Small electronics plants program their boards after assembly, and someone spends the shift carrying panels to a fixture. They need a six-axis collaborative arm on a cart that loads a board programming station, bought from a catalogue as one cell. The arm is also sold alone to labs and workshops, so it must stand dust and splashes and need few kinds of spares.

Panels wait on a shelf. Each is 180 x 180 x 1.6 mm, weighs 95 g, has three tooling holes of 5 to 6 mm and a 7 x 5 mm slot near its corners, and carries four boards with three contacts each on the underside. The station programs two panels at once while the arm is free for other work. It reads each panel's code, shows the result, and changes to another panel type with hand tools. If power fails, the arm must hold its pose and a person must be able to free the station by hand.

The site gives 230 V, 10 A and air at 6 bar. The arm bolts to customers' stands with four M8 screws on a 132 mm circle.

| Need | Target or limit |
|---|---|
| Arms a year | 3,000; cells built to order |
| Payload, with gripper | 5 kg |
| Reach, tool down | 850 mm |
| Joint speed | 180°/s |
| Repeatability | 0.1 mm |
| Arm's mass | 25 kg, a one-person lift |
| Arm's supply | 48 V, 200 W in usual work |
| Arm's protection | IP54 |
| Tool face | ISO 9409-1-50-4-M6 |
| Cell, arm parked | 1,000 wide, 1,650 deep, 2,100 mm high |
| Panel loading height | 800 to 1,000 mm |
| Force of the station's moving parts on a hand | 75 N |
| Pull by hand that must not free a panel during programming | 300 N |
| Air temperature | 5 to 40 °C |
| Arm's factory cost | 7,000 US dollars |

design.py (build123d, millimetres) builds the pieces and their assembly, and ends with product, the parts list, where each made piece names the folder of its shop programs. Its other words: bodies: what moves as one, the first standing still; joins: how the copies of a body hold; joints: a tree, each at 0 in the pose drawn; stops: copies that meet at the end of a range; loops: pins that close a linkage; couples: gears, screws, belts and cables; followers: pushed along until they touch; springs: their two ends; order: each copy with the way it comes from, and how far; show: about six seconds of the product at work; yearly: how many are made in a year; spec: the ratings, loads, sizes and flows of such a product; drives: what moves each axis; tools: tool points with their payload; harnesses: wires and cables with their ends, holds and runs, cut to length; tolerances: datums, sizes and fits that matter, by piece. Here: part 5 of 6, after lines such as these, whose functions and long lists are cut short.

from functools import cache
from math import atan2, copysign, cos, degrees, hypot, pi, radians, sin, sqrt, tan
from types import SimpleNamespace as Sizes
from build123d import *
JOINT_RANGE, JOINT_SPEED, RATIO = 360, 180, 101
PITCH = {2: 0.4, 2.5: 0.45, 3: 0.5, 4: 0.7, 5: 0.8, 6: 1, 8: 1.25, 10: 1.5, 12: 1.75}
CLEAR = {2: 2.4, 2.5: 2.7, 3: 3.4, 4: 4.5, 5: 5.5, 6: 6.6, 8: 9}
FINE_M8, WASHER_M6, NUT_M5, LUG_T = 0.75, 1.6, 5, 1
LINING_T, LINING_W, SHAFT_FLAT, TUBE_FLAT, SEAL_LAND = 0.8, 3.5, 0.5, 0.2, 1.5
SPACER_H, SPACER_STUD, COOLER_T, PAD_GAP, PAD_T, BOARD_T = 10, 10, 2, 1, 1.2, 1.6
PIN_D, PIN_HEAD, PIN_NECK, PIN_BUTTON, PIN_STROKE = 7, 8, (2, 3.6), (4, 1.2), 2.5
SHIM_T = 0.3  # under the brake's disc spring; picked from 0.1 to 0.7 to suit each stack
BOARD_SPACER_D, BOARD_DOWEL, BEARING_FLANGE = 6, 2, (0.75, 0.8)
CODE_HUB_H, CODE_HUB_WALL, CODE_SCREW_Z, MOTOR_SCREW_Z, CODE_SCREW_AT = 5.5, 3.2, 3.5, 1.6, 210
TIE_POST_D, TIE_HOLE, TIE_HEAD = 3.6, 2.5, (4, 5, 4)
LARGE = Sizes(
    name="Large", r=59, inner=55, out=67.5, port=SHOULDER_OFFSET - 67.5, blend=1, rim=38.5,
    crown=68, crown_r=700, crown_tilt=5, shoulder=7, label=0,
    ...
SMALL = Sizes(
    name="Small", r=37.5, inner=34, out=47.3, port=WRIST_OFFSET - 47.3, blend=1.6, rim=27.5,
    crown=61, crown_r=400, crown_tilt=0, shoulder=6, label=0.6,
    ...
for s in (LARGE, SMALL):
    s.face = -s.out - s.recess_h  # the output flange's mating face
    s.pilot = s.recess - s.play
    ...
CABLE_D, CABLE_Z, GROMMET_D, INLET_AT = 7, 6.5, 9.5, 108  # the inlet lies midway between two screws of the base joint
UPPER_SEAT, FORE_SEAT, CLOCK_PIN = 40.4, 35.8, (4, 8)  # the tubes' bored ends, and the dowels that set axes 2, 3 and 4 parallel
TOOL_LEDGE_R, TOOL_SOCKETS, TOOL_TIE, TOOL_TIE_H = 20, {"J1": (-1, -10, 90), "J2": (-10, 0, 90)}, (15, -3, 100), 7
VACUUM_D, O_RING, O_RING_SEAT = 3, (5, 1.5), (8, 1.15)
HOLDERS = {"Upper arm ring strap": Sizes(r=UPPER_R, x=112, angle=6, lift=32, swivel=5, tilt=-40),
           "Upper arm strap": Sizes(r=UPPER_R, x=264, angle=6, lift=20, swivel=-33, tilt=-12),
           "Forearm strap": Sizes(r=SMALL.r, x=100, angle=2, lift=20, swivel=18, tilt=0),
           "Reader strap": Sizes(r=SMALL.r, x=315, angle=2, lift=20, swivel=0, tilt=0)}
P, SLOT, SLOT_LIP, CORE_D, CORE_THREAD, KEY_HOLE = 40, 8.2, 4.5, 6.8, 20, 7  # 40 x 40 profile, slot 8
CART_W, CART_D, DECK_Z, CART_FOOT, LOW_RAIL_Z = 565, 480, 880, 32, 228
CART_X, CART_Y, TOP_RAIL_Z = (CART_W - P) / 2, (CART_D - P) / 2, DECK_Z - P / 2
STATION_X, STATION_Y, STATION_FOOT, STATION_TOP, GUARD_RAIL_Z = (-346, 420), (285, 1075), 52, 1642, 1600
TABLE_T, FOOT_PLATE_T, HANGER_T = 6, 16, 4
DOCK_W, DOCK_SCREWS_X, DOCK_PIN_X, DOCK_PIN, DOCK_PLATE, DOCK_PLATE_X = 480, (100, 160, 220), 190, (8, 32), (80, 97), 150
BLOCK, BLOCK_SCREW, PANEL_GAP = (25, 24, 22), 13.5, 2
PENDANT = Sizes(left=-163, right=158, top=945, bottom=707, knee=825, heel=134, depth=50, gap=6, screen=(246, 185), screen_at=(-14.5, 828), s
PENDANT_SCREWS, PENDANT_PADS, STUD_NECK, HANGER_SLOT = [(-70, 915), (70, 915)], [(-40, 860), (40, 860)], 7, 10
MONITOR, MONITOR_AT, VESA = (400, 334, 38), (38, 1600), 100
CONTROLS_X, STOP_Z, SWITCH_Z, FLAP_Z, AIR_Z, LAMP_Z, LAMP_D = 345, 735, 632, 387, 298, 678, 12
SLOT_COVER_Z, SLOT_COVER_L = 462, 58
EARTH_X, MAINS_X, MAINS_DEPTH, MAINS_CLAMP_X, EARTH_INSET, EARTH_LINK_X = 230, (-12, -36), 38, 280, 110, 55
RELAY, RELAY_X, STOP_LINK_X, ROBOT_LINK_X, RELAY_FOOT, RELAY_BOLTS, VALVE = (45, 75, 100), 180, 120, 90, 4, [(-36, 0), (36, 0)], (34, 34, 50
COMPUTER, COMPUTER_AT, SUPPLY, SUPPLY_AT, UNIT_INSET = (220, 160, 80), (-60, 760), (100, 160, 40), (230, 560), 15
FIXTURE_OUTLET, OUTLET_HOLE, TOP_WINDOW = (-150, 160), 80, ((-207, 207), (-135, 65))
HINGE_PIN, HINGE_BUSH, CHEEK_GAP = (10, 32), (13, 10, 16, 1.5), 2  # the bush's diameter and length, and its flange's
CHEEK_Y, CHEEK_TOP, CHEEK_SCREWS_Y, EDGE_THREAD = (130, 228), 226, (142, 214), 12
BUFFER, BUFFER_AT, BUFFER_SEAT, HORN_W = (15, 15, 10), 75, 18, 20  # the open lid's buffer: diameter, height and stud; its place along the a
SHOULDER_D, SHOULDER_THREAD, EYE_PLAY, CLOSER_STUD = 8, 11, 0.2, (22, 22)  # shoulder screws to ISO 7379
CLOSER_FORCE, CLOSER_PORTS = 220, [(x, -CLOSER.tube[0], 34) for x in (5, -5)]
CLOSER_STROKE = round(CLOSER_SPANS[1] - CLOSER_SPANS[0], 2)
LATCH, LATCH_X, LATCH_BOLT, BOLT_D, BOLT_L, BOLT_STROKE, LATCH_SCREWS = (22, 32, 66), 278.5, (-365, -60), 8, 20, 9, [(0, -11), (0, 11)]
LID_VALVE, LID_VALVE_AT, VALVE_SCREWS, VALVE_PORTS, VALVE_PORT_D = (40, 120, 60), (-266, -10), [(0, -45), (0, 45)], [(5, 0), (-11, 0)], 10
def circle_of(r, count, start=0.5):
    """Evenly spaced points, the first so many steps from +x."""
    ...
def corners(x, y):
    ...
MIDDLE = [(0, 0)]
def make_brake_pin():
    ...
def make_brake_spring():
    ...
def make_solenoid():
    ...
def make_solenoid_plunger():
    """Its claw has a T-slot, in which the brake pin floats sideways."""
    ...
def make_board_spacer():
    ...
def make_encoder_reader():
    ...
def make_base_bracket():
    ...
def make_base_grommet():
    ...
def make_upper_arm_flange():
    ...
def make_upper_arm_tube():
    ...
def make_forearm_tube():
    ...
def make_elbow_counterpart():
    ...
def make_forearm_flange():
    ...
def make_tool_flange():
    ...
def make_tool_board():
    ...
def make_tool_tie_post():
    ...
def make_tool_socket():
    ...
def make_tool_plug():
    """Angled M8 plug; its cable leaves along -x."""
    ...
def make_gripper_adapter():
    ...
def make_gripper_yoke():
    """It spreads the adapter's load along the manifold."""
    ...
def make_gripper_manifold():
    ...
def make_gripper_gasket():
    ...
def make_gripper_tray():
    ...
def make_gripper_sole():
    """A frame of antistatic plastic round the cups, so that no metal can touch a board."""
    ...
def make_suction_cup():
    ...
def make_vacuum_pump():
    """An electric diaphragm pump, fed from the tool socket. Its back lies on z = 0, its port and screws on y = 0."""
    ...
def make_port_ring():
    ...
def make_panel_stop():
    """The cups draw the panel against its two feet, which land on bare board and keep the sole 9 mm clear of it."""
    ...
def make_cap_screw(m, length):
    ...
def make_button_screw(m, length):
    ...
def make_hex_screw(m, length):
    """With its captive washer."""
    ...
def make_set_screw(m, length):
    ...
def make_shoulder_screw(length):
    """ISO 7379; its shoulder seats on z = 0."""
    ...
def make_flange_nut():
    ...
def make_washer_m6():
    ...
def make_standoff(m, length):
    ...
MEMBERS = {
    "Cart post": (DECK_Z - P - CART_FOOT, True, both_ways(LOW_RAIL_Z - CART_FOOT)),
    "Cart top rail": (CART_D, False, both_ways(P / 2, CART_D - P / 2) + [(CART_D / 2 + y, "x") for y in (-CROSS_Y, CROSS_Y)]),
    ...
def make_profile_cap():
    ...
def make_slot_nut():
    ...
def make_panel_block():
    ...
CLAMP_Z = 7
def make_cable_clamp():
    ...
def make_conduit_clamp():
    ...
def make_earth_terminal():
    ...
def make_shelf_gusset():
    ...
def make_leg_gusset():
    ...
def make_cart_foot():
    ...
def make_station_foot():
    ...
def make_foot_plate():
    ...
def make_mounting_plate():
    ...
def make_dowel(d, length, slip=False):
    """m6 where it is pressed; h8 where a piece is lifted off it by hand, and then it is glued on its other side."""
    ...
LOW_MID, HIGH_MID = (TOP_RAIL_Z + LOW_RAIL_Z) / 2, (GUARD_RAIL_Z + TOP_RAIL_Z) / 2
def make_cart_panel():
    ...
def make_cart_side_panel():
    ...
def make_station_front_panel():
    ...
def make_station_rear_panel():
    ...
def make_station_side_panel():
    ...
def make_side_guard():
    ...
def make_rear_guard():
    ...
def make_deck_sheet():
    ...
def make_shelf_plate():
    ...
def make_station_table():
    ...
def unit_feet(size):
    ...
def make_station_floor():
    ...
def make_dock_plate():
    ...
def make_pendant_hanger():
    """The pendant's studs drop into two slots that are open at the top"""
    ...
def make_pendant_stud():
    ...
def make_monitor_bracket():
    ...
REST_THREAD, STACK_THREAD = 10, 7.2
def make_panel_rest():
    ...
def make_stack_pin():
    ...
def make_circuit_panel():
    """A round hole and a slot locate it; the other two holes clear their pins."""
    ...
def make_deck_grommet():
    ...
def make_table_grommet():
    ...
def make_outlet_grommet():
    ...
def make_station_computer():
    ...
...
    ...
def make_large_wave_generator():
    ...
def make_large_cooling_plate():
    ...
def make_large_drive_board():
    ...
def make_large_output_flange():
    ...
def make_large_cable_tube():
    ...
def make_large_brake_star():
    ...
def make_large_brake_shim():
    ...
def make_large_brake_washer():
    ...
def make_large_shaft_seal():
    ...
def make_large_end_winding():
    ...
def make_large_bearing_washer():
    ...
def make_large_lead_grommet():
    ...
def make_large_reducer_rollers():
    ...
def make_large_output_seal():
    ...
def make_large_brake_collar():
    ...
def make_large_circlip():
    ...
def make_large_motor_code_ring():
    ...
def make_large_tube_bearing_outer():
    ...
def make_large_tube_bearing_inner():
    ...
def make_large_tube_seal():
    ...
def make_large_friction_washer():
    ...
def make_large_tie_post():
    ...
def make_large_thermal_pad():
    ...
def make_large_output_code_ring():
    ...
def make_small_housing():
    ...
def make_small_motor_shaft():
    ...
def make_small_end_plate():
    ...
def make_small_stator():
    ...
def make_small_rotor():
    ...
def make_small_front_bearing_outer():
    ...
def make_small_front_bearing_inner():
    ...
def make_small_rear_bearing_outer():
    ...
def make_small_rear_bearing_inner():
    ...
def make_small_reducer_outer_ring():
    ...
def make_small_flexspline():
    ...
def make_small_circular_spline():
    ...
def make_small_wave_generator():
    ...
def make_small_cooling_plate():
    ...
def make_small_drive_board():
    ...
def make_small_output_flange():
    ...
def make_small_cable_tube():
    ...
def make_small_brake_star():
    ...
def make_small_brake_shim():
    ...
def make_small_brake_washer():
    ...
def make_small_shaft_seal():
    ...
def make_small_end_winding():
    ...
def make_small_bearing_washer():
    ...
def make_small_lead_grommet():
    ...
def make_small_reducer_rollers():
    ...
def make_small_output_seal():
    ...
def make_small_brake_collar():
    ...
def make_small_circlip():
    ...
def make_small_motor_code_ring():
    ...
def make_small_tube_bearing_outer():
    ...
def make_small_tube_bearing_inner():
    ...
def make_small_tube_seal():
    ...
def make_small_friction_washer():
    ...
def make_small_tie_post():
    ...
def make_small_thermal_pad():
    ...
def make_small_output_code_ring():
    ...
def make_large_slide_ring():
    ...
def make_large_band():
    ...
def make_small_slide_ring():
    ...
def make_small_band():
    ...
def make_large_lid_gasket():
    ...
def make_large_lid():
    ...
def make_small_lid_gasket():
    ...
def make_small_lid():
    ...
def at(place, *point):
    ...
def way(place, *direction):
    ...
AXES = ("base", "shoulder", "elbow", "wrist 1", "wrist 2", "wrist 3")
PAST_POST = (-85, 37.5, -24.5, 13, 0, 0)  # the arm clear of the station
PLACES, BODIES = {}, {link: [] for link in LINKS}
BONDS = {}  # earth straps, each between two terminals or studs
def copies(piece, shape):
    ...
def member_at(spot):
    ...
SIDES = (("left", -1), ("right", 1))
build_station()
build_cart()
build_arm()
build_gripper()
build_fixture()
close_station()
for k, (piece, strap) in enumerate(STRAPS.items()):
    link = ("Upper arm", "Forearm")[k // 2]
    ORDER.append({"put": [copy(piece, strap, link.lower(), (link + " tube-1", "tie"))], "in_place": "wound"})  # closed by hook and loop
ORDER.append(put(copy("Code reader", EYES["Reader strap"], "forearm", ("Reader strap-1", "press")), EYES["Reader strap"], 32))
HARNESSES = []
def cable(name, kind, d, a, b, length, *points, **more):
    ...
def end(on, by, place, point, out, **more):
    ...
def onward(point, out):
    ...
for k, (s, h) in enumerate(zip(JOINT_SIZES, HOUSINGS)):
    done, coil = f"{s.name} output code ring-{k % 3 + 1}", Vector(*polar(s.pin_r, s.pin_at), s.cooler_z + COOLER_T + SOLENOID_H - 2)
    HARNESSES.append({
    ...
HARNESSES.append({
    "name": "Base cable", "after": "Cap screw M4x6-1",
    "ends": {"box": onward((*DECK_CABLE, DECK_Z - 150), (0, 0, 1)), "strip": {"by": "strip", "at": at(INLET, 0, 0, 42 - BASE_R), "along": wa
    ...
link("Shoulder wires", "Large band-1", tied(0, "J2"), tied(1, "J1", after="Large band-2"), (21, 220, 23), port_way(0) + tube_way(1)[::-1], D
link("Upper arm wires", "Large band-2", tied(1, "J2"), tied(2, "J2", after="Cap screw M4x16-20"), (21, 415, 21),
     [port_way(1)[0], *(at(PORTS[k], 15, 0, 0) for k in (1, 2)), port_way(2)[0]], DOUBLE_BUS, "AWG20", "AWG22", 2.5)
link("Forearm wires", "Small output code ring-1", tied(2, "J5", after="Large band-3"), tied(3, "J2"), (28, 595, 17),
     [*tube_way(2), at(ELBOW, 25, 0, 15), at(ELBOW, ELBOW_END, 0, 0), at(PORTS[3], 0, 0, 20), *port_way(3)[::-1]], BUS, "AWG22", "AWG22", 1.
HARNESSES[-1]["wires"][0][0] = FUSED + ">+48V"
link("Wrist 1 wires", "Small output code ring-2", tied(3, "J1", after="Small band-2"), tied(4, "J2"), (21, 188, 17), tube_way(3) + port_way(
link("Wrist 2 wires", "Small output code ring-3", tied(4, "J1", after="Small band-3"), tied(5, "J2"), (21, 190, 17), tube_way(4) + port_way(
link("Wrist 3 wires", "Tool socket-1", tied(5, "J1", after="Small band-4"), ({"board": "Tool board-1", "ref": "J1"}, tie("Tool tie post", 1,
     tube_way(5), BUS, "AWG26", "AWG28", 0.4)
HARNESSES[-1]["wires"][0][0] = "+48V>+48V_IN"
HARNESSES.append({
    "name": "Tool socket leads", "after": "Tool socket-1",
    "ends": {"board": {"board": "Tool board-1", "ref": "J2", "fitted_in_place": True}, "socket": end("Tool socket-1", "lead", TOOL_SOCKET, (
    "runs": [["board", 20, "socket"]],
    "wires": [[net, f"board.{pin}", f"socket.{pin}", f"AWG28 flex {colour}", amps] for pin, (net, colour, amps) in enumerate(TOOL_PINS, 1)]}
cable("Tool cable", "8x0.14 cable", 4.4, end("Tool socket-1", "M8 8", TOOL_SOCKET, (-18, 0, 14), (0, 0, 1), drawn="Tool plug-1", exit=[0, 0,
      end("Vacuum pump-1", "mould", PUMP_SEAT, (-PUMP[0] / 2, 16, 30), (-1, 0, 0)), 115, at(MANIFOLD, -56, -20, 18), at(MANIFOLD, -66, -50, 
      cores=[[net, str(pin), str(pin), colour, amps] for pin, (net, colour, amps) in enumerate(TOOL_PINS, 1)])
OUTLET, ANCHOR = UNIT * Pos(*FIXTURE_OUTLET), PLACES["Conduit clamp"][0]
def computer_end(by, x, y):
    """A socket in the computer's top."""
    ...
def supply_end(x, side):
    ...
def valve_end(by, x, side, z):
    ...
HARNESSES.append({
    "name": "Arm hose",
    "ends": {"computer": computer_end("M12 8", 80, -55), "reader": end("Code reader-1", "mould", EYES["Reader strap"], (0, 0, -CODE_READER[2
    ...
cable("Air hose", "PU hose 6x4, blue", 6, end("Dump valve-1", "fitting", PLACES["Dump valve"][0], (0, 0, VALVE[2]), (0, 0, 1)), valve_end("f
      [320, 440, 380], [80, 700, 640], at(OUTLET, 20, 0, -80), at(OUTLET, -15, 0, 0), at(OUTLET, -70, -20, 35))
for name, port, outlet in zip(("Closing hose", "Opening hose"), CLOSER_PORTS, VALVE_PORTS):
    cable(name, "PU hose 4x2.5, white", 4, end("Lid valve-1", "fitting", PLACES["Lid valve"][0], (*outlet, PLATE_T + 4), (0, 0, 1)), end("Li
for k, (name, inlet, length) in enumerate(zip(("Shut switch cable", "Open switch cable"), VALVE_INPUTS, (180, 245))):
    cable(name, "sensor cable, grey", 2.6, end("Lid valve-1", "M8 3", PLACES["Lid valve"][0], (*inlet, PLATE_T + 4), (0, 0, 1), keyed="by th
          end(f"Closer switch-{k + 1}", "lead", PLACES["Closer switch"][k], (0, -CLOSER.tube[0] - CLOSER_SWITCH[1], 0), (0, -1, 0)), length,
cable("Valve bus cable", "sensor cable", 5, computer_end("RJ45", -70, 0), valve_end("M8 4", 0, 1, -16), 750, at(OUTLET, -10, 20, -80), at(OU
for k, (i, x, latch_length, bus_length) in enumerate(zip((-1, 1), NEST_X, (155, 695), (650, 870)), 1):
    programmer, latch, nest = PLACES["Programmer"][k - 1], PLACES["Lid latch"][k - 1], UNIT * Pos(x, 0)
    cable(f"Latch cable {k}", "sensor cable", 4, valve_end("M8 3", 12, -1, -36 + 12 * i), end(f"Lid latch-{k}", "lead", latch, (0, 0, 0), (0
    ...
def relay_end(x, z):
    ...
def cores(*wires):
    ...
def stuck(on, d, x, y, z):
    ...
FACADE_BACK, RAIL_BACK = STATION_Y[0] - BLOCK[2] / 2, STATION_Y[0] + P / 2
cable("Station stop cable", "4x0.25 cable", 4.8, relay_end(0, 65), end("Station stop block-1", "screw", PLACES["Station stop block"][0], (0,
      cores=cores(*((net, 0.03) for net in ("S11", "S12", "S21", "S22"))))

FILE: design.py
cable("Stop link", "12x0.25 cable", 7.4, relay_end(0, 40), onward((STOP_LINK_X, RAIL_BACK + 3.7, LOW_RAIL_Z - 60), (0, 0, 1)), 325, "panel", 320, "rail", 72,
      cores=cores(("+24V", 1.1), ("0V", 1.1), *((f"STOP_{side}{k}", 0.03) for side in ("IN", "OUT") for k in range(1, 5)), ("RESET1", 0.03), ("RESET2", 0.03)))
HARNESSES[-1]["holds"] = {"panel": stuck("Station front panel-1", 7.4, STOP_LINK_X, FACADE_BACK, LOW_MID), "rail": stuck("Station rail-1", 7.4, STOP_LINK_X, RAIL_BACK, LOW_RAIL_Z + 12)}
cable("Robot link", "Cat6", 5.5, computer_end("RJ45", 20, 0), onward((ROBOT_LINK_X, RAIL_BACK + 2.75, LOW_RAIL_Z - 60), (0, 0, 1)), 620,
      [ROBOT_LINK_X, RAIL_BACK + 50, LOW_RAIL_Z + 70], "rail", 72, amps=0.01)
HARNESSES[-1]["holds"] = {"rail": stuck("Station rail-1", 5.5, ROBOT_LINK_X, RAIL_BACK, LOW_RAIL_Z + 12)}
cable("Lid supply", "2x0.5 cable", 5, relay_end(0, 15), valve_end("M8 3", 0, 1, -32), 795, at(OUTLET, 10, -20, -70), at(OUTLET, -10, -20, 0), at(OUTLET, -60, -30, 50), cores=cores(("+24V_SAFE", 0.9), ("0V", 0.9)))
cable("Dump valve cable", "2x0.5 cable", 5, relay_end(0, 90), end("Dump valve-1", "mould", PLACES["Dump valve"][0], (0, -VALVE[1] / 2 - 30, 28), (0, -1, 0)), 265, "panel", 290,
      cores=cores(("+24V_SAFE", 0.1), ("0V", 0.1)))
HARNESSES[-1]["holds"] = {"panel": stuck("Station front panel-1", 5, RELAY_X, FACADE_BACK, LOW_MID)}
cable("Pendant cable", "pendant cable", 14, end("Pendant gland-1", "mould", PLACES["Pendant gland"][0], (0, 0, 26), (0, 0, 1)), onward((-150, -140, 194), (0.6, -0.8, 0)), 735,
      [2, -280, 512], [36, -280, 264], [-6, -260, 169], amps=1)
cable("Shelf sensor cable", "sensor cable", 5, end("Shelf sensor-1", "mould", PLACES["Shelf sensor"][0], (0, 0, -94), (0, 0, -1)), onward((CART_X, CART_D / 2 + 12, 600), (0, 0, 1)), 440,
      [420, 30, 735], [290, 235, 700], amps=0.1)

cable("Computer supply", "2x0.75 cable", 5.5, supply_end(-25, 1), computer_end("M12 4", 80, 0), 310, cores=cores(("+24V", 2.5), ("0V", 2.5)))

BEHIND, RAIL_TOP = Pos(STATION_X[1], STATION_Y[1] + P / 2 + 4, 0), GUARD_RAIL_Z + P / 2
VIDEO_SOCKET = end("Monitor case-1", "HDMI", PLACES["Monitor case"][0], (VIDEO_BAY[0][1], sum(VIDEO_BAY[1]) / 2, sum(VIDEO_BAY[2]) / 2), (1, 0, 0), row=[0, 0, 1])
TOWER_PLUG, VIDEO_PLUG = (end("Station computer-1", by, PLACES["Station computer"][0], (x, COMPUTER[1] / 2, COMPUTER[2] / 2), (0, 1, 0), row=[1, 0, 0]) for by, x in (("M12 4", 80), ("HDMI", 40)))
for name, kind, amps, x, start, length, points, finish, tail in (
        ("Tower cable", "4x0.5 cable", 1, 8, end("Tower foot-1", "mould", PLACES["Tower foot"][0], (0, 19, 8), (0, 1, 0)), 170, [], TOWER_PLUG, 625),
        ("Monitor cable", "4x0.5 cable", 1, -8, end("Monitor case-1", "mould", PLACES["Monitor case"][0], (VESA / 2 + 12, 35, 5), (1, 0, 0)), 405,
         [[250, STATION_Y[1], RAIL_TOP + 8], [340, STATION_Y[1] + 40, RAIL_TOP - 10]], supply_end(25, 1), 775),
        ("Video cable", "HDMI cable", 0.05, -15, VIDEO_SOCKET, 180, ["rail", 210], VIDEO_PLUG, 650)):
    inward = [at(BEHIND, x - 50, 20, 200), at(BEHIND, x - 150, -24, 185), at(BEHIND, x - 210, -90, 260)]
    cable(name, kind, 6, start, finish, length, *points, "top", 600, "middle", 600, "low", tail, *inward, amps=amps)
    HARNESSES[-1]["holds"] = {hold: {"by": "tape", "on": "Station rear post-2", "at": at(BEHIND, x, 0, z), "along": [0, 0, -1]} for hold, z in (("top", 1500), ("middle", 900), ("low", 300))}
VIDEO_CLIP = Pos(265, STATION_Y[1], GUARD_RAIL_Z)
HARNESSES[-1]["holds"]["rail"] = {"by": "tape", "on": member_at(VIDEO_CLIP), "at": at(VIDEO_CLIP, 0, P / 2 + 4, 12), "along": [1, 0, 0]}
SWITCH, LAMP = PLACES["Switch block"][0], PLACES["Mains lamp"][0]
SWITCH_TERMINALS = [end("Switch block-1", "screw", SWITCH, (x, 28, MAINS_DEPTH), (0, 1, 0), row=[1, 0, 0], pitch=7) for x in (-12, 12)]
SWITCH_TERMINALS.append(end("Switch block-1", "screw", SWITCH, (-23, 14, MAINS_DEPTH), (-1, 0, 0), row=[0, 0, 1], pitch=7))
MAINS_CORES = [["L", "1", "1", "brown", 10], ["N", "2", "2", "blue", 10], ["PE", "3", "3", "green-yellow", 0]]
for k, (name, length) in enumerate((("Mains supply", 386), ("Control box feed", 425))):
    clamp = PLACES["Cable clamp"][k]
    cable(name, "3x1.5 mains cable", CABLE_D, SWITCH_TERMINALS[2 * k], onward(at(clamp, 0, 40, CLAMP_Z), (0, 0, 1)), length, "grip", 40, cores=MAINS_CORES)
    HARNESSES[-1]["holds"] = {"grip": {"by": f"Cable clamp-{k + 1}", "at": at(clamp, 0, 0, CLAMP_Z), "along": [0, 0, -1]}}
cable("Cabinet feed", "3x1.5 mains cable", CABLE_D, SWITCH_TERMINALS[1], supply_end(25, -1), 440, cores=MAINS_CORES)


def earth_end(name):
    piece, number = name.rsplit("-", 1)
    place = PLACES[piece][int(number) - 1]
    if piece == "Flange nut":
        return end(name, "ring M5", place, (0, 0, NUT_M5), (1, 0, 0), row=way(place, 0, 0, 1))
    return end(name, "ferrule", place, (0, 6.5, CLAMP_Z), (0, 1, 0))


def earth_wire(name, a, b, length, **more):
    HARNESSES.append({"name": name, **more, "ends": {"a": a, "b": b}, "runs": [["a", length, "b"]], "wires": [["PE", "a.1", "b.1", "2.5 mm2 green-yellow"]]})


for name, x, length, earthed in (("Panel earth", -10, 140, "Flange nut-1"), ("Frame earth", 10, 90, "Earth terminal-1")):
    earth_wire(name, end("Switch block-1", "ferrule", SWITCH, (x, 0, 50), (0, 0, 1)), earth_end(earthed), length)
for name, pair in BONDS.items():
    earth_wire(name, *map(earth_end, pair), 160, after=pair[0])
HARNESSES.append({
    "name": "Lamp leads",
    "ends": {"a": end("Switch block-1", "screw", SWITCH, (0, -14, 50), (0, 0, 1), row=[1, 0, 0], pitch=8), "b": end("Mains lamp-1", "screw", LAMP, (0, 0, -30), (0, 0, -1), row=[1, 0, 0], pitch=6)},
    "runs": [{"via": ["a", 100, "b"], "cover": "sleeve"}],
    "wires": [["L", "a.1", "b.1", "1.5 mm2 brown", 0.01], ["N", "a.2", "b.2", "1.5 mm2 blue", 0.01]]})


def pose(seconds, *angles):
    return {"move": dict(zip(AXES, angles)), "seconds": seconds}


LIFTED, DRAWN_BACK = (0, 3.2, 7, 10.2, 0, 0), (3, 37.5, -24.5, 13, 12, -3)
OVER_SHELF, ON_SHELF = (-99.3, 29.8, -36, -6.2, 0, 99.3), (-99.36, 10.75, -46.23, -35.48, 0, 99.36)
OVER_PINS, ON_PINS = (2.18, -4.01, 10.37, 6.36, 0, -2.18), (2.18, -5.98, 6.75, 0.77, 0, -2.18)
SHOW = [pose(0.3, *LIFTED), pose(0.6, *DRAWN_BACK), pose(0.8, *PAST_POST), pose(0.9, *OVER_SHELF), pose(0.5, *ON_SHELF),
        pose(0.5, *OVER_SHELF), pose(0.9, *PAST_POST), pose(0.8, *DRAWN_BACK), pose(0.5, *LIFTED), pose(0.3, *OVER_PINS), pose(0.3, *ON_PINS),
        pose(0.2, *OVER_PINS), pose(0.2, *LIFTED), pose(0.5, *DRAWN_BACK), pose(0.7, *PAST_POST),
        {"move": {"lid closer": -CLOSER_STROKE, **{axis + " brake": PIN_STROKE for axis in AXES}}, "seconds": 1.5},
        {"move": {side + " latch": BOLT_STROKE for side, _ in SIDES}, "seconds": 0.3}]


# ---------------------------------------------------------------- what is made and what is bought
ALUMINIUM, SHEET_ALUMINIUM, CAST = "aluminium 6061-T6", "aluminium 5052-H32", "aluminium A356"  # the castings are used as cast, without T6
GREY, BLUE, WHITE, BRIGHT = "#9a9898 paint", "#a9d3f0 plastic", "#eeedf0 paint", "anodised aluminium"
PIECES = {}


def made(material, finish, *names):
    PIECES.update({name: {"folder": name.lower().replace(" ", "_"), "material": material, "finish": finish} for name in names})


def bought(name, unit, material, finish, grams, threads=(), **more):
    PIECES[name] = {"bought": unit, "material": material, "finish": finish, "grams": grams, **({"threads": list(threads)} if threads else {}), **more}


def threads(d, points, start, end, male=False, pitch=None):
    return [{"male": male, "d": d, "pitch": pitch or PITCH[d], "from": [x, y, start], "to": [x, y, end]} for x, y in points]


for s in (LARGE, SMALL):
    n, big = s.name + " ", s is LARGE
    made(CAST, GREY, n + "housing")
    made("PP", BLUE, n + "lid")
    made("foam", "black rubber", n + "lid gasket")  # closed-cell EPDM
    made("rubber NBR", "black rubber", n + "band")
    made("PTFE", "#d9d9dc plastic", n + "slide ring")
    made(ALUMINIUM, BRIGHT, n + "output flange", n + "end plate")
    made("steel C45", "bright steel", n + "cable tube")
    made("alloy steel 42CrMo4", "bright steel", n + "motor shaft")
    made("phosphor bronze", "bronze", n + "brake collar")
    made("steel C45", "blackened steel", n + "brake star")
    made(SHEET_ALUMINIUM, "aluminium", n + "cooling plate")
    made("silicone", "#c9a0a8 rubber", n + "thermal pad")
    made("FR4", "green", n + "drive board")
    PIECES[n + "slide ring"]["flexible"] = True
    reducer = f"strain wave reducer, hat unit {s.frame} with crossed roller bearing, {RATIO} to 1 on the rigid ring, {s.rated} N m"
    for part, grams in zip(("reducer outer ring", "flexspline", "circular spline", "wave generator", "reducer rollers"), s.gear_grams):
        bought(n + part, reducer, "alloy steel", "grey steel" if "ring" in part else "bright steel", grams,
               threads(s.m, circle_of(s.out_bolt_r, s.out_bolts, 0), s.spline_z, s.spline_z + 2 * s.m) if part == "circular spline" else ())
    bought(n + "output seal", reducer, "rubber NBR", "black rubber", 4 if big else 1)
    motor = f"frameless torque motor {2 * s.stator_r:g} x {s.stack}, bore {2 * s.rotor_bore:g}, {s.torque} N m, 48 V, {s.kt} N m/A, 3100 rpm"
    bought(n + "stator", motor, "laminated silicon steel", "steel", s.motor_grams[0])
    bought(n + "end winding", motor, "copper, potted", "copper", s.motor_grams[1] / 2)
    bought(n + "rotor", motor, "steel ring with neodymium magnets", "nickel", s.motor_grams[2])
    for end, unit, grams in zip(("front", "rear"), s.bearings, (29, 26) if big else (18, 8)):
        bought(f"{n}{end} bearing outer", unit, "bearing steel", "bright steel", 0.65 * grams)
        bought(f"{n}{end} bearing inner", unit, "bearing steel", "bright steel", 0.35 * grams)
    bought(n + "shaft seal", "rotary shaft seal {} x {} x {}, nbr".format(*s.seal), "rubber NBR", "black rubber", 4 if big else 2)
    bought(n + "tube seal", "rotary shaft seal {} x {} x {}, nbr".format(*s.tube_seal), "rubber NBR", "black rubber", 4 if big else 1.5)
    bought(n + "friction washer", f"keyed clutch washer {s.rear[0]} x {s.rear[0] + 2 * LINING_W:g} x {LINING_T}, steel with a dry friction lining, friction 0.3 to 0.4", "steel", "#5a5048 plastic", 1.6 if big else 1)
    for part, share in (("outer", 0.65), ("inner", 0.35)):
        bought(f"{n}tube bearing {part}", s.tube_unit, "bearing steel", "bright steel", share * (4.4 if big else 2.1))
    bought(n + "bearing washer", f"wave spring washer for a {s.rear[1]} mm bore, " + "{} thick, {} high when free, {} N as fitted".format(*s.wave), "spring steel", "blackened steel", 0.9 if big else 0.3, flexible=True)
    bought(n + "brake washer", f"disc spring for a {s.rear[0]} mm shaft, " + "{} thick, {} high when free, pressed to {}: {} N".format(*s.disc), "spring steel", "blackened steel", 1.9 if big else 0.7, flexible=True)
    bought(n + "brake shim", f"shim ring {s.rear[0]} x {s.shim} x {SHIM_T}, from a set of 0.1 to 0.7", "spring steel", "bright steel", 1.6 if big else 0.6)
    bought(n + "circlip", f"shaft circlip DIN 471 {s.rear[0]} x {s.clip[0]}", "spring steel", "blackened steel", 3.3 if big else 0.8, flexible=True)
    bought(n + "motor code ring", f"magnetic code ring {2 * s.code_r[0]:g} x {s.rear[0]}, incremental, on a hub", "steel and bonded ferrite", "dark grey steel", 18 if big else 15,
           [{"male": False, "d": 2, "pitch": PITCH[2], "from": [s.rear[0] / 2, 0, MOTOR_SCREW_Z], "to": [s.code_r[0], 0, MOTOR_SCREW_Z]}])
    bought(n + "output code ring", f"magnetic code ring {2 * s.code_r[1]:g} x {2 * s.tube_r:g}, absolute, two tracks, on a hub", "steel and bonded ferrite", "dark grey steel", 18 if big else 9,
           [{"male": False, "d": 2, "pitch": PITCH[2], "from": [s.tube_r, 0, CODE_SCREW_Z], "to": [s.tube_r + CODE_HUB_WALL, 0, CODE_SCREW_Z]}])
    bought(n + "lead grommet", f"silicone sleeve grommet for a {s.lead_d} mm hole", "silicone", "black rubber", 0.2)
    bought(n + "tie post", f"snap-in cable tie mount for a {TIE_HOLE} mm hole, {s.tie_h:.0f} high", "PA6", "#ece8dc plastic", 0.3)

made("case-hardening steel 16MnCr5", "bright steel", "Brake pin")
made(CAST, GREY, "Elbow counterpart")
made(ALUMINIUM, BRIGHT, "Base bracket", "Upper arm flange", "Upper arm tube", "Forearm tube", "Forearm flange", "Tool flange", "Gripper adapter", "Gripper yoke", "Gripper manifold", "Mounting plate", "Panel rest")
made("aluminium 6063-T6", BRIGHT, *MEMBERS)
made(ALUMINIUM, "black anodised", "Foot plate")
made(SHEET_ALUMINIUM, WHITE, "Cart panel", "Cart side panel", "Rear guard")
made(SHEET_ALUMINIUM, "#c3c3c0 paint", "Station front panel", "Station rear panel", "Station side panel")
made(SHEET_ALUMINIUM, BRIGHT, "Deck sheet", "Shelf plate", "Station table", "Dock plate", "Pendant hanger", "Monitor bracket")
made("acetal (POM)", "#f2f2ee plastic", "Panel stop")
made("acrylic", "clear", "Side guard")
made("aluminium 6063-T6", "grey anodised aluminium", "Gripper tray")
made("acetal (POM)", "#939b8c plastic", "Gripper sole")
made(SHEET_ALUMINIUM, BRIGHT, "Station floor", "Cassette plate")
made(SHEET_ALUMINIUM, "#e4e5ea paint", "Fixture hood")
made(SHEET_ALUMINIUM, "black anodised", "Fixture top", "Hinge cheek", "Lid stop", "Lid lever arm", "Lid arm", "Handle arm")
made(ALUMINIUM, "black anodised", "Handle bar", "Cassette key")
made(ALUMINIUM, BRIGHT, "Fixture pillar", "Hinge beam", "Closer stud", "Pressure bar", "Lid rail")
made("acrylic", "clear", "Pressure plate")
made("acetal (POM)", "#d8d8d4 plastic", "Push rod")
made("acetal (POM)", "#2b2b2e plastic", "Nest frame", "Panel carrier", "Push block")
made("phenolic laminate", "#9d9c94 plastic", "Probe plate")
made("spring steel", "bright steel", "Carrier spring")
made("rubber NBR", "black rubber", "Gripper gasket")
made("FR4", "green", "Tool board")

SOLENOID = "push solenoid 12 V, 1.5 W, 96 ohm, 13 x 14, stroke 2.5, for fourfold over-excitation, with T-slot plunger and return spring of 0.65 to 1.1 N"
bought("Solenoid", SOLENOID, "steel and copper", "zinc steel", 10, threads(8, MIDDLE, 0, -COOLER_T, True, FINE_M8))
bought("Solenoid plunger", SOLENOID, "steel", "bright steel", 4.5)
bought("Brake spring", SOLENOID, "spring steel", "steel", 0.1, flexible=True)
bought("Encoder reader", "magnetic encoder reader, solder-on module, 3.3 V, SPI", "epoxy", "black plastic", 0.3)
bought("Board spacer", f"solder-on spacer {BOARD_SPACER_D} x {CLEAR[3]} x {PAD_GAP}, tinned steel", "steel", "zinc steel", 0.15)
bought("Tool tie post", f"snap-in cable tie mount for a {TIE_HOLE} mm hole, {TOOL_TIE_H} high", "PA6", "#ece8dc plastic", 0.2)
bought("Base grommet", "cable sleeve for a 7 mm cable, push-in", "rubber NBR", "black rubber", 2)
bought("Deck grommet", "rubber grommet 16 x 22.5 x 3", "rubber NBR", "black rubber", 2)
bought("Table grommet", "rubber grommet 16 x 22.5 x 6", "rubber NBR", "black rubber", 3)
bought("Outlet grommet", f"rubber grommet for a hole of {OUTLET_HOLE} x {TABLE_T}", "rubber NBR", "black rubber", 13)
bought("Tool socket", "circular connector M8 A, 8 pins, panel, 30 V, 1.5 A", "brass", "nickel", 5, threads(8, MIDDLE, 0, -8, True, FINE_M8) + threads(8, MIDDLE, 2, 8, True, 1))
bought("Tool plug", "angled plug M8 A, 8 pins", "PUR", "black plastic", 8, threads(8, MIDDLE, 3, 8, pitch=1))
bought("Suction cup", "bellows suction cup 20 mm, 1.5 folds, stroke 4, silicone, on a stem, M5 male with sealing ring, 5 N at -0.6 bar", "silicone", "black rubber", 6, threads(5, MIDDLE, 0, 5, True))
bought("Vacuum pump", "diaphragm vacuum pump 24 V 7 W, 4 l/min, -0.65 bar, with release valve, check valve and vacuum switch", "PA6-GF30", "#8a888d plastic", 190)
bought("Port ring", "O-ring {} x {}, NBR".format(*O_RING), "rubber NBR", "black rubber", 0.05)
bought("Code reader", "code reader in a 22 mm barrel, with light, 24 V 2 W, RS-232", "PA6-GF30", "black plastic", 35)
bought("Cable clamp", "quarter-turn cord grip clip for slot 8, for a 7 mm cable", "PA6", "black plastic", 4)
bought("Earth terminal", "earthing clip with screw terminal for slot 8, toothed", "brass", "nickel", 20)
bought("Flange nut", "serrated flange nut DIN 6923 M5", "steel", "zinc steel", 1.8, threads(5, MIDDLE, 0, NUT_M5))
for name, holder in HOLDERS.items():
    bought(name, f"hose holder with hook-and-loop strap for {2 * holder.r:g} mm, and a ball-jointed eye {holder.lift} high", "rubber and webbing", "black rubber", 25)
bought("Profile cap", "end cap for profile 40 x 40", "PA6-GF30", "#3c3a44 plastic", 6)
bought("Slot nut", "hammer nut for profile 40, slot 8, M6", "steel", "zinc steel", 3, threads(6, MIDDLE, -2, -SLOT_LIP - 4))
bought("Panel block", "quarter-turn panel clip block for slot 8, with M5 nut", "PA6-GF30", "black plastic", 14,
       [{"male": False, "d": 5, "pitch": PITCH[5], "from": [0, -BLOCK[2] / 2, BLOCK_SCREW], "to": [0, BLOCK[2] / 2, BLOCK_SCREW]}])
bought("Shelf gusset", "angle bracket 80 x 80 for profile 40", "aluminium A380", "aluminium", 140)
bought("Leg gusset", "angle bracket 40 x 40 for profile 40", "aluminium A380", "aluminium", 55)
bought("Cart foot", "levelling foot M8, base 36, 200 kg", "steel", "zinc steel", 70, threads(8, MIDDLE, CART_FOOT, CART_FOOT + 16, True))
bought("Station foot", "levelling foot M12, base 72, 500 kg", "steel", "zinc steel", 320, threads(12, MIDDLE, STATION_FOOT - FOOT_PLATE_T, STATION_FOOT - 1, True))
bought("Stack pin", "hardened guide pin 6 x 104 on a tapped foot, M4", "stainless steel 420", "stainless steel", 45, threads(4, MIDDLE, 0, STACK_THREAD))
bought("Spring probe", "spring test probe in a 2 mm receptacle, stroke 6.4, 1.5 N at 4.5", "brass", "gold", 0.4)
bought("Circuit panel", "circuit board panel 180 x 180", "FR4", "#4f7f5a plastic", 95, prop=True)
M22 = threads(22, MIDDLE, 0, -NECK, True, 1.5)
bought("Panel nut", "lock nut M22 x 1.5", "PA6-GF30", "black plastic", 2, threads(22, MIDDLE, 0, 5, pitch=1.5))
bought("Conduit clamp", "screw-on conduit clip for conduit 16", "PA6", "black plastic", 9)
bought("Shelf sensor", "diffuse light sensor M22, 24 V", "PBT", "black plastic", 50, threads(22, MIDDLE, 0, -90, True, 1.5))
MAIN_SWITCH = "main switch with 10 A circuit breaker, three outputs and earth terminals, 230 V, 2-pole, red and yellow, lockable, single-hole mount"
bought("Switch plate", MAIN_SWITCH, "PA6", "#f0b400 plastic", 30, M22)
bought("Switch knob", MAIN_SWITCH, "PA6", "#b0161c plastic", 20)
bought("Switch block", MAIN_SWITCH, "PA6 V0", "black plastic", 110, threads(22, MIDDLE, 0, NECK, pitch=1.5))
bought("Switch label", "self-adhesive legend plate 56 x 14", "ABS", "black plastic", 1)
bought("Mains lamp", "pilot lamp 12 mm, LED 230 V 0.5 W", "PC V0", "#26282c plastic", 8, threads(LAMP_D, MIDDLE, 0, -30, True, 1))
bought("Lamp nut", "lock nut M12 x 1", "PA6-GF30", "black plastic", 0.5, threads(LAMP_D, MIDDLE, 0, 5, pitch=1))
STATION_STOP = "emergency stop switch 22 mm with yellow plate, two opening contacts, 24 V"
bought("Station stop plate", STATION_STOP, "PA6", "#f0b400 plastic", 15, M22 + threads(8, MIDDLE, 12, 20, True))
bought("Station stop button", STATION_STOP, "PA6", "#e8402c plastic", 20, threads(8, MIDDLE, 12, 23))
bought("Station stop block", STATION_STOP, "PA6 V0", "black plastic", 30, threads(22, MIDDLE, 0, NECK, pitch=1.5))
bought("Safety relay", "safety relay 24 V 2 W, two channels, four safety contacts 6 A, on screw feet", "PA6 V0", "#f0c020 plastic", 220)
bought("Dump valve", "3/2 solenoid air valve 24 V 2 W, 10 bar, vents its outlet without power", "aluminium", "black anodised", 160, threads(22, MIDDLE, 0, NECK, pitch=1.5))
bought("Slot cover", f"snap-in cover strip for slot 8, {SLOT_COVER_L} long", "PP", "black plastic", 2)
bought("Pendant stud", "shoulder screw M5 with a 7 x 4.3 shoulder and a 13 mm head", "stainless steel 304", "stainless steel", 5, threads(5, MIDDLE, 0, -8, True))
bought("Service flap", "front panel service flap", "ABS", "#cfc8b8 plastic", 90, M22 + threads(12, [FLAP_LOCK], FLAP_T, 2, pitch=1))
bought("Flap lock", "cam lock M12 x 1", "PA6", "black plastic", 8, threads(12, MIDDLE, 0, -10, True, 1))
bought("Air coupling", "bulkhead air coupling M22", "PA6-GF30", "black plastic", 25, M22)
for name, finish, grams in (("Pendant case", "#e9ecf2", 1150), ("Pendant screen", "#74889f", 300), ("Stop collar", "#f2c230", 10), ("Stop button", "#e8402c", 20),
                            ("Power button", "#cfe6dc", 5), ("Pendant gland", "#1c1c1e", 15)):
    bought(name, "teach pendant, 12 inch touch screen, two-channel emergency stop", "PC-ABS", finish + " plastic", grams)
PIECES["Pendant case"]["threads"] = threads(5, PENDANT_SCREWS, -PENDANT.depth - PENDANT.gap, 12 - PENDANT.depth - PENDANT.gap)
bought("Monitor case", "monitor 19 inch, 24 V 20 W, HDMI, VESA 100", "ABS", "#26272c plastic", 2400, threads(4, corners(VESA / 2, VESA / 2), 0, 10))
bought("Monitor screen", "monitor 19 inch, 24 V 20 W, HDMI, VESA 100", "glass", "#191c21 plastic", 600)
for name, finish in (("Tower foot", "#d4d4d8"), ("Tower knob", "#1c1c1e"), ("Green lamp", "#10b060"), ("Amber lamp", "#ffa808"), ("Red lamp", "#f02830"), ("Tower cap", "#e6e6e8")):
    bought(name, "signal tower 60 mm, three LED tiers, 24 V 3 W", "PC", finish + " plastic", 4 if name == "Tower knob" else 70)
bought("Station computer", "fanless industrial computer 24 V 40 W, with HDMI, four powered Ethernet ports, RS-232 and 24 V outputs", "aluminium", "black anodised", 1800, threads(4, unit_feet(COMPUTER), 0, 10))
bought("Power supply", "enclosed power supply 230 V to 24 V, 150 W, with fuse and terminal cover", "aluminium", "aluminium", 600, threads(4, unit_feet(SUPPLY), 0, 10))
GAS_SPRING = "gas spring 6/15, stroke 70, 60 N, with 8 mm eyes"
bought("Gas spring", GAS_SPRING, "steel", "black paint", 70)
bought("Gas spring rod", GAS_SPRING, "steel", "blackened steel", 30)
CYLINDER = f"round air cylinder 25 x 85, double-acting, 10 bar, both ports at the rear with throttles, 8 mm eyes, magnetic piston, two reed switches with a spring clip each, pulls {CLOSER_FORCE} N at 6 bar"
bought("Lid closer", CYLINDER, "aluminium", "#cdc8bd paint", 230)
bought("Lid closer rod", CYLINDER, "stainless steel 304", "stainless steel", 110)
bought("Closer switch", CYLINDER, "PBT", "#cdc8bd plastic", 8)
bought("Lid buffer", "rubber buffer {} x {}, stud M4 x {}, 70 Shore A, 80 N/mm".format(*BUFFER), "rubber NR", "black rubber", 6, threads(4, MIDDLE, 0, -BUFFER[2], True))
BOLT_LOCK = f"solenoid bolt lock 24 V 6 W, locked by power, with return spring, bolt {BOLT_D}, stroke {BOLT_STROKE}, 5 N, holds 1000 N"
bought("Lid latch", BOLT_LOCK, "zinc", "#2c2c30 paint", 170, threads(4, LATCH_SCREWS, 0, EDGE_THREAD))
bought("Latch bolt", BOLT_LOCK, "stainless steel 304", "stainless steel", 8)

bought("Lid valve", "5/2 solenoid air valve 24 V 2 W, 10 bar, on a bus node with two 24 V outputs and two inputs", "aluminium", "black anodised", 380, threads(4, VALVE_SCREWS, 0, -EDGE_THREAD))
bought("Hinge bush", "flanged plain bush {} x {} x {}, flange {} x {}, oiled".format(HINGE_PIN[0], *HINGE_BUSH), "sintered bronze", "bronze", 4)
bought("Panel sensor", "diffuse light sensor with background suppression, 24 V", "PBT", "#3a3a3e plastic", 25)
bought("Programmer", "in-system programmer, four channels, powered over Ethernet, 12 W", "aluminium", "aluminium", 420)

for name in PLACES:
    kind, _, size = name.rpartition(" ")
    standard = {"Cap screw": "ISO4762", "Button screw": "ISO7380", "Set screw": "ISO4026", "Dowel": "ISO2338", "Washer": "ISO7089"}.get(kind)
    if name == "Button screw M8x20":  # its ribs cut through the anodising, and so earth each profile through the next
        bought(name, "button head screw M8x20 with a ribbed bearing face, for bonding profiles", "steel", "zinc steel", 10, threads(8, MIDDLE, 0, -20, True))
    elif standard:
        PIECES[name] = {"bought": f"{standard} {size}", **({"finish": "zinc steel"} if "screw" in kind else {})}
    elif kind == "Shoulder screw":
        bought(name, f"shoulder screw {size.replace('x', ' x ')}, M6, ISO 7379, 12.9", "alloy steel 12.9", "blackened steel", 7 + 0.4 * int(size[2:]), threads(6, MIDDLE, -2.6, -SHOULDER_THREAD, True))
    elif kind in ("Hex screw", "Standoff"):
        m, length = map(int, size[1:].split("x"))
        if kind == "Hex screw":
            bought(name, f"hexagon screw {size} with captive washer, 10.9", "steel", "zinc steel", 0.045 * m * length, threads(m, MIDDLE, 0, m / 5 - length, True))
        else:
            bought(name, f"male-female hexagon standoff {size} + {SPACER_STUD}, steel", "steel", "zinc steel", 0.02 * m * m * length,
                   threads(m, MIDDLE, 0, -SPACER_STUD, True) + threads(m, MIDDLE, length, length - 2.5 * m))
for name in ("Button screw M6x20", "Button screw M6x30"):
    PIECES[name]["finish"] = "blackened steel"

if __name__ == "__main__":
    assembly = Compound(children=[
        *copies("Foot plate", make_foot_plate()),  # Foot plate
        *copies("Station front post", make_station_front_post()),  # Station front post
        *copies("Station leg", make_station_leg()),  # Station leg
        *copies("Button screw M8x20", make_button_screw(8, 20)),  # Button screw M8x20
        *copies("Station foot", make_station_foot()),  # Station foot
        *copies("Station rear post", make_station_rear_post()),  # Station rear post
        *copies("Station rail", make_station_rail()),  # Station rail
        *copies("Station side rail", make_station_side_rail()),  # Station side rail
        *copies("Slot nut", make_slot_nut()),  # Slot nut
        *copies("Leg gusset", make_leg_gusset()),  # Leg gusset
        *copies("Button screw M6x16", make_button_screw(6, 16)),  # Button screw M6x16
        *copies("Profile cap", make_profile_cap()),  # Profile cap
        *copies("Panel block", make_panel_block()),  # Panel block
        *copies("Station front panel", make_station_front_panel()),  # Station front panel
        *copies("Button screw M5x12", make_button_screw(5, 12)),  # Button screw M5x12
        *copies("Switch plate", make_switch_plate()),  # Switch plate
        *copies("Switch knob", make_switch_knob()),  # Switch knob
        *copies("Switch block", make_switch_block()),  # Switch block
        *copies("Mains lamp", make_mains_lamp()),  # Mains lamp
        *copies("Lamp nut", make_lamp_nut()),  # Lamp nut
        *copies("Station stop plate", make_station_stop_plate()),  # Station stop plate
        *copies("Station stop button", make_stop_button()),  # Station stop button
        *copies("Station stop block", make_station_stop_block()),  # Station stop block
        *copies("Panel nut", make_panel_nut()),  # Panel nut
        *copies("Service flap", make_service_flap()),  # Service flap
        *copies("Flap lock", make_flap_lock()),  # Flap lock
        *copies("Air coupling", make_air_coupling()),  # Air coupling
        *copies("Dump valve", make_dump_valve()),  # Dump valve
        *copies("Safety relay", make_safety_relay()),  # Safety relay
        *copies("Slot cover", make_slot_cover()),  # Slot cover
        *copies("Button screw M5x16", make_button_screw(5, 16)),  # Button screw M5x16
        *copies("Flange nut", make_flange_nut()),  # Flange nut
        *copies("Earth terminal", make_earth_terminal()),  # Earth terminal
        *copies("Cable clamp", make_cable_clamp()),  # Cable clamp
        *copies("Switch label", make_switch_label()),  # Switch label
        *copies("Station rear panel", make_station_rear_panel()),  # Station rear panel
        *copies("Station side panel", make_station_side_panel()),  # Station side panel
        *copies("Side guard", make_side_guard()),  # Side guard
        *copies("Cart foot", make_cart_foot()),  # Cart foot
        *copies("Cart post", make_cart_post()),  # Cart post
        *copies("Cart rail", make_cart_rail()),  # Cart rail
        *copies("Cart side rail", make_cart_side_rail()),  # Cart side rail
        *copies("Cart top rail", make_cart_top_rail()),  # Cart top rail
        *copies("Cart panel", make_cart_panel()),  # Cart panel
        *copies("Cart side panel", make_cart_side_panel()),  # Cart side panel
        *copies("Shelf rail", make_shelf_rail()),  # Shelf rail
        *copies("Shelf gusset", make_shelf_gusset()),  # Shelf gusset
        *copies("Deck sheet", make_deck_sheet()),  # Deck sheet
        *copies("Mounting plate", make_mounting_plate()),  # Mounting plate
        *copies("Cap screw M6x25", make_cap_screw(6, 25)),  # Cap screw M6x25
        *copies("Deck grommet", make_deck_grommet()),  # Deck grommet
        *copies("Conduit clamp", make_conduit_clamp()),  # Conduit clamp
        *copies("Table grommet", make_table_grommet()),  # Table grommet
        *copies("Outlet grommet", make_outlet_grommet()),  # Outlet grommet
        *copies("Shelf plate", make_shelf_plate()),  # Shelf plate
        *copies("Button screw M6x12", make_button_screw(6, 12)),  # Button screw M6x12
        *copies("Panel rest", make_panel_rest()),  # Panel rest
        *copies("Stack pin", make_stack_pin()),  # Stack pin
        *copies("Hex screw M4x10", make_hex_screw(4, 10)),  # Hex screw M4x10
        *copies("Cap screw M4x10", make_cap_screw(4, 10)),  # Cap screw M4x10
        *copies("Shelf sensor", make_shelf_sensor()),  # Shelf sensor
        *copies("Circuit panel", make_circuit_panel()),  # Circuit panel
        *copies("Pendant hanger", make_pendant_hanger()),  # Pendant hanger
        *copies("Pendant case", make_pendant_case()),  # Pendant case
        *copies("Pendant screen", make_pendant_screen()),  # Pendant screen
        *copies("Stop collar", make_stop_collar()),  # Stop collar
        *copies("Stop button", make_stop_button()),  # Stop button
        *copies("Power button", make_power_button()),  # Power button
        *copies("Pendant gland", make_pendant_gland()),  # Pendant gland
        *copies("Pendant stud", make_pendant_stud()),  # Pendant stud
        *copies("Station table", make_station_table()),  # Station table
        *copies("Cart dock rail", make_cart_dock_rail()),  # Cart dock rail
        *copies("Dowel 8x32", make_dowel(*DOCK_PIN)),  # Dowel 8x32
        *copies("Dock plate", make_dock_plate()),  # Dock plate
        *copies("Large housing", make_large_housing()),  # Large housing
        *copies("Large motor shaft", make_large_motor_shaft()),  # Large motor shaft
        *copies("Large end plate", make_large_end_plate()),  # Large end plate
        *copies("Large stator", make_large_stator()),  # Large stator
        *copies("Large rotor", make_large_rotor()),  # Large rotor
        *copies("Large front bearing outer", make_large_front_bearing_outer()),  # Large front bearing outer
        *copies("Large front bearing inner", make_large_front_bearing_inner()),  # Large front bearing inner
        *copies("Large rear bearing outer", make_large_rear_bearing_outer()),  # Large rear bearing outer
        *copies("Large rear bearing inner", make_large_rear_bearing_inner()),  # Large rear bearing inner
        *copies("Large reducer outer ring", make_large_reducer_outer_ring()),  # Large reducer outer ring
        *copies("Large flexspline", make_large_flexspline()),  # Large flexspline
        *copies("Large circular spline", make_large_circular_spline()),  # Large circular spline
        *copies("Large wave generator", make_large_wave_generator()),  # Large wave generator
        *copies("Large cooling plate", make_large_cooling_plate()),  # Large cooling plate
        *copies("Large drive board", make_large_drive_board()),  # Large drive board
        *copies("Large output flange", make_large_output_flange()),  # Large output flange
        *copies("Large cable tube", make_large_cable_tube()),  # Large cable tube
        *copies("Solenoid", make_solenoid()),  # Solenoid
        *copies("Solenoid plunger", make_solenoid_plunger()),  # Solenoid plunger
        *copies("Brake spring", make_brake_spring()),  # Brake spring
        *copies("Large brake star", make_large_brake_star()),  # Large brake star
        *copies("Large brake shim", make_large_brake_shim()),  # Large brake shim
        *copies("Large brake washer", make_large_brake_washer()),  # Large brake washer
        *copies("Large shaft seal", make_large_shaft_seal()),  # Large shaft seal
        *copies("Large end winding", make_large_end_winding()),  # Large end winding
        *copies("Large bearing washer", make_large_bearing_washer()),  # Large bearing washer
        *copies("Large lead grommet", make_large_lead_grommet()),  # Large lead grommet
        *copies("Standoff M3x10", make_standoff(3, 10)),  # Standoff M3x10
        *copies("Large reducer rollers", make_large_reducer_rollers()),  # Large reducer rollers
        *copies("Large output seal", make_large_output_seal()),  # Large output seal
        *copies("Cap screw M4x30", make_cap_screw(4, 30)),  # Cap screw M4x30
        *copies("Cap screw M3x12", make_cap_screw(3, 12)),  # Cap screw M3x12
        *copies("Large brake collar", make_large_brake_collar()),  # Large brake collar
        *copies("Large circlip", make_large_circlip()),  # Large circlip
        *copies("Large motor code ring", make_large_motor_code_ring()),  # Large motor code ring
        *copies("Large tube bearing outer", make_large_tube_bearing_outer()),  # Large tube bearing outer
        *copies("Large tube bearing inner", make_large_tube_bearing_inner()),  # Large tube bearing inner
        *copies("Large tube seal", make_large_tube_seal()),  # Large tube seal
        *copies("Large friction washer", make_large_friction_washer()),  # Large friction washer
        *copies("Large tie post", make_large_tie_post()),  # Large tie post
        *copies("Large thermal pad", make_large_thermal_pad()),  # Large thermal pad
        *copies("Dowel 2x6", make_dowel(2, 6)),  # Dowel 2x6
        *copies("Board spacer", make_board_spacer()),  # Board spacer
        *copies("Encoder reader", make_encoder_reader()),  # Encoder reader
        *copies("Brake pin", make_brake_pin()),  # Brake pin
        *copies("Standoff M3x35", make_standoff(3, 35)),  # Standoff M3x35
        *copies("Standoff M3x30", make_standoff(3, 30)),  # Standoff M3x30
        *copies("Large output code ring", make_large_output_code_ring()),  # Large output code ring
        *copies("Set screw M2x3", make_set_screw(2, 3)),  # Set screw M2x3
        *copies("Small housing", make_small_housing()),  # Small housing
        *copies("Small motor shaft", make_small_motor_shaft()),  # Small motor shaft
        *copies("Small end plate", make_small_end_plate()),  # Small end plate
        *copies("Small stator", make_small_stator()),  # Small stator
        *copies("Small rotor", make_small_rotor()),  # Small rotor
        *copies("Small front bearing outer", make_small_front_bearing_outer()),  # Small front bearing outer
        *copies("Small front bearing inner", make_small_front_bearing_inner()),  # Small front bearing inner
        *copies("Small rear bearing outer", make_small_rear_bearing_outer()),  # Small rear bearing outer
        *copies("Small rear bearing inner", make_small_rear_bearing_inner()),  # Small rear bearing inner
        *copies("Small reducer outer ring", make_small_reducer_outer_ring()),  # Small reducer outer ring
        *copies("Small flexspline", make_small_flexspline()),  # Small flexspline
        *copies("Small circular spline", make_small_circular_spline()),  # Small circular spline
        *copies("Small wave generator", make_small_wave_generator()),  # Small wave generator
        *copies("Small cooling plate", make_small_cooling_plate()),  # Small cooling plate
        *copies("Small drive board", make_small_drive_board()),  # Small drive board
        *copies("Small output flange", make_small_output_flange()),  # Small output flange
        *copies("Small cable tube", make_small_cable_tube()),  # Small cable tube
        *copies("Small brake star", make_small_brake_star()),  # Small brake star
        *copies("Small brake shim", make_small_brake_shim()),  # Small brake shim
        *copies("Small brake washer", make_small_brake_washer()),  # Small brake washer
        *copies("Small shaft seal", make_small_shaft_seal()),  # Small shaft seal
        *copies("Small end winding", make_small_end_winding()),  # Small end winding
        *copies("Small bearing washer", make_small_bearing_washer()),  # Small bearing washer
        *copies("Small lead grommet", make_small_lead_grommet()),  # Small lead grommet
        *copies("Small reducer rollers", make_small_reducer_rollers()),  # Small reducer rollers
        *copies("Small output seal", make_small_output_seal()),  # Small output seal
        *copies("Cap screw M3x20", make_cap_screw(3, 20)),  # Cap screw M3x20
        *copies("Cap screw M2x8", make_cap_screw(2, 8)),  # Cap screw M2x8
        *copies("Small brake collar", make_small_brake_collar()),  # Small brake collar
        *copies("Small circlip", make_small_circlip()),  # Small circlip
        *copies("Small motor code ring", make_small_motor_code_ring()),  # Small motor code ring
        *copies("Small tube bearing outer", make_small_tube_bearing_outer()),  # Small tube bearing outer
        *copies("Small tube bearing inner", make_small_tube_bearing_inner()),  # Small tube bearing inner
        *copies("Small tube seal", make_small_tube_seal()),  # Small tube seal
        *copies("Small friction washer", make_small_friction_washer()),  # Small friction washer
        *copies("Small tie post", make_small_tie_post()),  # Small tie post
        *copies("Small thermal pad", make_small_thermal_pad()),  # Small thermal pad
        *copies("Cap screw M3x8", make_cap_screw(3, 8)),  # Cap screw M3x8
        *copies("Standoff M3x20", make_standoff(3, 20)),  # Standoff M3x20
        *copies("Small output code ring", make_small_output_code_ring()),  # Small output code ring
        *copies("Dowel 8x20", make_dowel(8, 20, True)),  # Dowel 8x20
        *copies("Base bracket", make_base_bracket()),  # Base bracket
        *copies("Cap screw M8x20", make_cap_screw(8, 20)),  # Cap screw M8x20
        *copies("Base grommet", make_base_grommet()),  # Base grommet
        *copies("Cap screw M4x6", make_cap_screw(4, 6)),  # Cap screw M4x6
        *copies("Hex screw M4x12", make_hex_screw(4, 12)),  # Hex screw M4x12
        *copies("Set screw M3x5", make_set_screw(3, 5)),  # Set screw M3x5
        *copies("Large slide ring", make_large_slide_ring()),  # Large slide ring
        *copies("Large band", make_large_band()),  # Large band
        *copies("Upper arm tube", make_upper_arm_tube()),  # Upper arm tube
        *copies("Upper arm flange", make_upper_arm_flange()),  # Upper arm flange
        *copies("Dowel 4x8", make_dowel(*CLOCK_PIN)),  # Dowel 4x8
        *copies("Cap screw M4x16", make_cap_screw(4, 16)),  # Cap screw M4x16
        *copies("Elbow counterpart", make_elbow_counterpart()),  # Elbow counterpart
        *copies("Forearm tube", make_forearm_tube()),  # Forearm tube
        *copies("Forearm flange", make_forearm_flange()),  # Forearm flange
        *copies("Hex screw M3x10", make_hex_screw(3, 10)),  # Hex screw M3x10
        *copies("Small slide ring", make_small_slide_ring()),  # Small slide ring
        *copies("Small band", make_small_band()),  # Small band
        *copies("Tool flange", make_tool_flange()),  # Tool flange
        *copies("Tool board", make_tool_board()),  # Tool board
        *copies("Cap screw M2.5x6", make_cap_screw(2.5, 6)),  # Cap screw M2.5x6
        *copies("Tool tie post", make_tool_tie_post()),  # Tool tie post
        *copies("Tool socket", make_tool_socket()),  # Tool socket
        *copies("Large lid gasket", make_large_lid_gasket()),  # Large lid gasket
        *copies("Large lid", make_large_lid()),  # Large lid
        *copies("Button screw M3x6", make_button_screw(3, 6)),  # Button screw M3x6
        *copies("Small lid gasket", make_small_lid_gasket()),  # Small lid gasket
        *copies("Small lid", make_small_lid()),  # Small lid
        *copies("Gripper adapter", make_gripper_adapter()),  # Gripper adapter
        *copies("Dowel 6x12", make_dowel(6, 12, True)),  # Dowel 6x12
        *copies("Dowel 6x22", make_dowel(6, 22, True)),  # Dowel 6x22
        *copies("Gripper yoke", make_gripper_yoke()),  # Gripper yoke
        *copies("Gripper sole", make_gripper_sole()),  # Gripper sole
        *copies("Cap screw M5x30", make_cap_screw(5, 30)),  # Cap screw M5x30
        *copies("Button screw M4x16", make_button_screw(4, 16)),  # Button screw M4x16
        *copies("Gripper manifold", make_gripper_manifold()),  # Gripper manifold
        *copies("Cap screw M5x20", make_cap_screw(5, 20)),  # Cap screw M5x20
        *copies("Gripper gasket", make_gripper_gasket()),  # Gripper gasket
        *copies("Gripper tray", make_gripper_tray()),  # Gripper tray
        *copies("Suction cup", make_suction_cup()),  # Suction cup
        *copies("Panel stop", make_panel_stop()),  # Panel stop
        *copies("Cap screw M4x12", make_cap_screw(4, 12)),  # Cap screw M4x12
        *copies("Port ring", make_port_ring()),  # Port ring
        *copies("Vacuum pump", make_vacuum_pump()),  # Vacuum pump
        *copies("Tool plug", make_tool_plug()),  # Tool plug
        *copies("Fixture top", make_fixture_top()),  # Fixture top
        *copies("Hinge beam", make_hinge_beam()),  # Hinge beam
        *copies("Hinge cheek", make_hinge_cheek()),  # Hinge cheek
        *copies("Button screw M5x20", make_button_screw(5, 20)),  # Button screw M5x20
        *copies("Lid stop", make_lid_stop()),  # Lid stop
        *copies("Lid buffer", make_lid_buffer()),  # Lid buffer
        *copies("Closer stud", make_closer_stud()),  # Closer stud
        *copies("Cap screw M6x20", make_cap_screw(6, 20)),  # Cap screw M6x20
        *copies("Lid latch", make_lid_latch()),  # Lid latch
        *copies("Latch bolt", make_latch_bolt()),  # Latch bolt
        *copies("Cap screw M4x20", make_cap_screw(4, 20)),  # Cap screw M4x20
        *copies("Lid valve", make_lid_valve()),  # Lid valve
        *copies("Button screw M4x20", make_button_screw(4, 20)),  # Button screw M4x20
        *copies("Cassette key", make_cassette_key()),  # Cassette key
        *copies("Button screw M6x30", make_button_screw(6, 30)),  # Button screw M6x30
        *copies("Fixture pillar", make_fixture_pillar()),  # Fixture pillar
        *copies("Button screw M6x20", make_button_screw(6, 20)),  # Button screw M6x20
        *copies("Fixture hood", make_fixture_hood()),  # Fixture hood
        *copies("Button screw M4x10", make_button_screw(4, 10)),  # Button screw M4x10
        *copies("Lid lever arm", make_lid_lever_arm()),  # Lid lever arm
        *copies("Lid arm", make_lid_arm()),  # Lid arm
        *copies("Hinge bush", make_hinge_bush()),  # Hinge bush
        *copies("Handle arm", make_handle_arm()),  # Handle arm
        *copies("Handle bar", make_handle_bar()),  # Handle bar
        *copies("Lid rail", make_lid_rail()),  # Lid rail
        *copies("Cap screw M3x16", make_cap_screw(3, 16)),  # Cap screw M3x16
        *copies("Dowel 10x32", make_dowel(*HINGE_PIN)),  # Dowel 10x32
        *copies("Shoulder screw 8x12", make_shoulder_screw(12)),  # Shoulder screw 8x12
        *copies("Shoulder screw 8x16", make_shoulder_screw(16)),  # Shoulder screw 8x16
        *copies("Pressure plate", make_pressure_plate()),  # Pressure plate
        *copies("Pressure bar", make_pressure_bar()),  # Pressure bar
        *copies("Push rod", make_push_rod()),  # Push rod
        *copies("Gas spring", make_gas_spring()),  # Gas spring
        *copies("Gas spring rod", make_gas_spring_rod()),  # Gas spring rod
        *copies("Lid closer", make_lid_closer()),  # Lid closer
        *copies("Lid closer rod", make_lid_closer_rod()),  # Lid closer rod
        *copies("Closer switch", make_closer_switch()),  # Closer switch
        *copies("Standoff M6x40", make_standoff(6, 40)),  # Standoff M6x40
        *copies("Probe plate", make_probe_plate()),  # Probe plate
        *copies("Spring probe", make_spring_probe()),  # Spring probe
        *copies("Washer M6", make_washer_m6()),  # Washer M6
        *copies("Cassette plate", make_cassette_plate()),  # Cassette plate
        *copies("Nest frame", make_nest_frame()),  # Nest frame
        *copies("Cap screw M6x30", make_cap_screw(6, 30)),  # Cap screw M6x30
        *copies("Panel sensor", make_panel_sensor()),  # Panel sensor
        *copies("Carrier spring", make_carrier_spring()),  # Carrier spring
        *copies("Panel carrier", make_panel_carrier()),  # Panel carrier
        *copies("Push block", make_push_block()),  # Push block
        *copies("Shoulder screw 8x20", make_shoulder_screw(20)),  # Shoulder screw 8x20
        *copies("Programmer", make_programmer()),  # Programmer
        *copies("Station floor", make_station_floor()),  # Station floor

        *copies("Station computer", make_station_computer()),  # Station computer
        *copies("Power supply", make_power_supply()),  # Power supply
        *copies("Button screw M6x10", make_button_screw(6, 10)),  # Button screw M6x10
        *copies("Monitor bracket", make_monitor_bracket()),  # Monitor bracket
        *copies("Monitor case", make_monitor_case()),  # Monitor case
        *copies("Monitor screen", make_monitor_screen()),  # Monitor screen
        *copies("Rear guard", make_rear_guard()),  # Rear guard
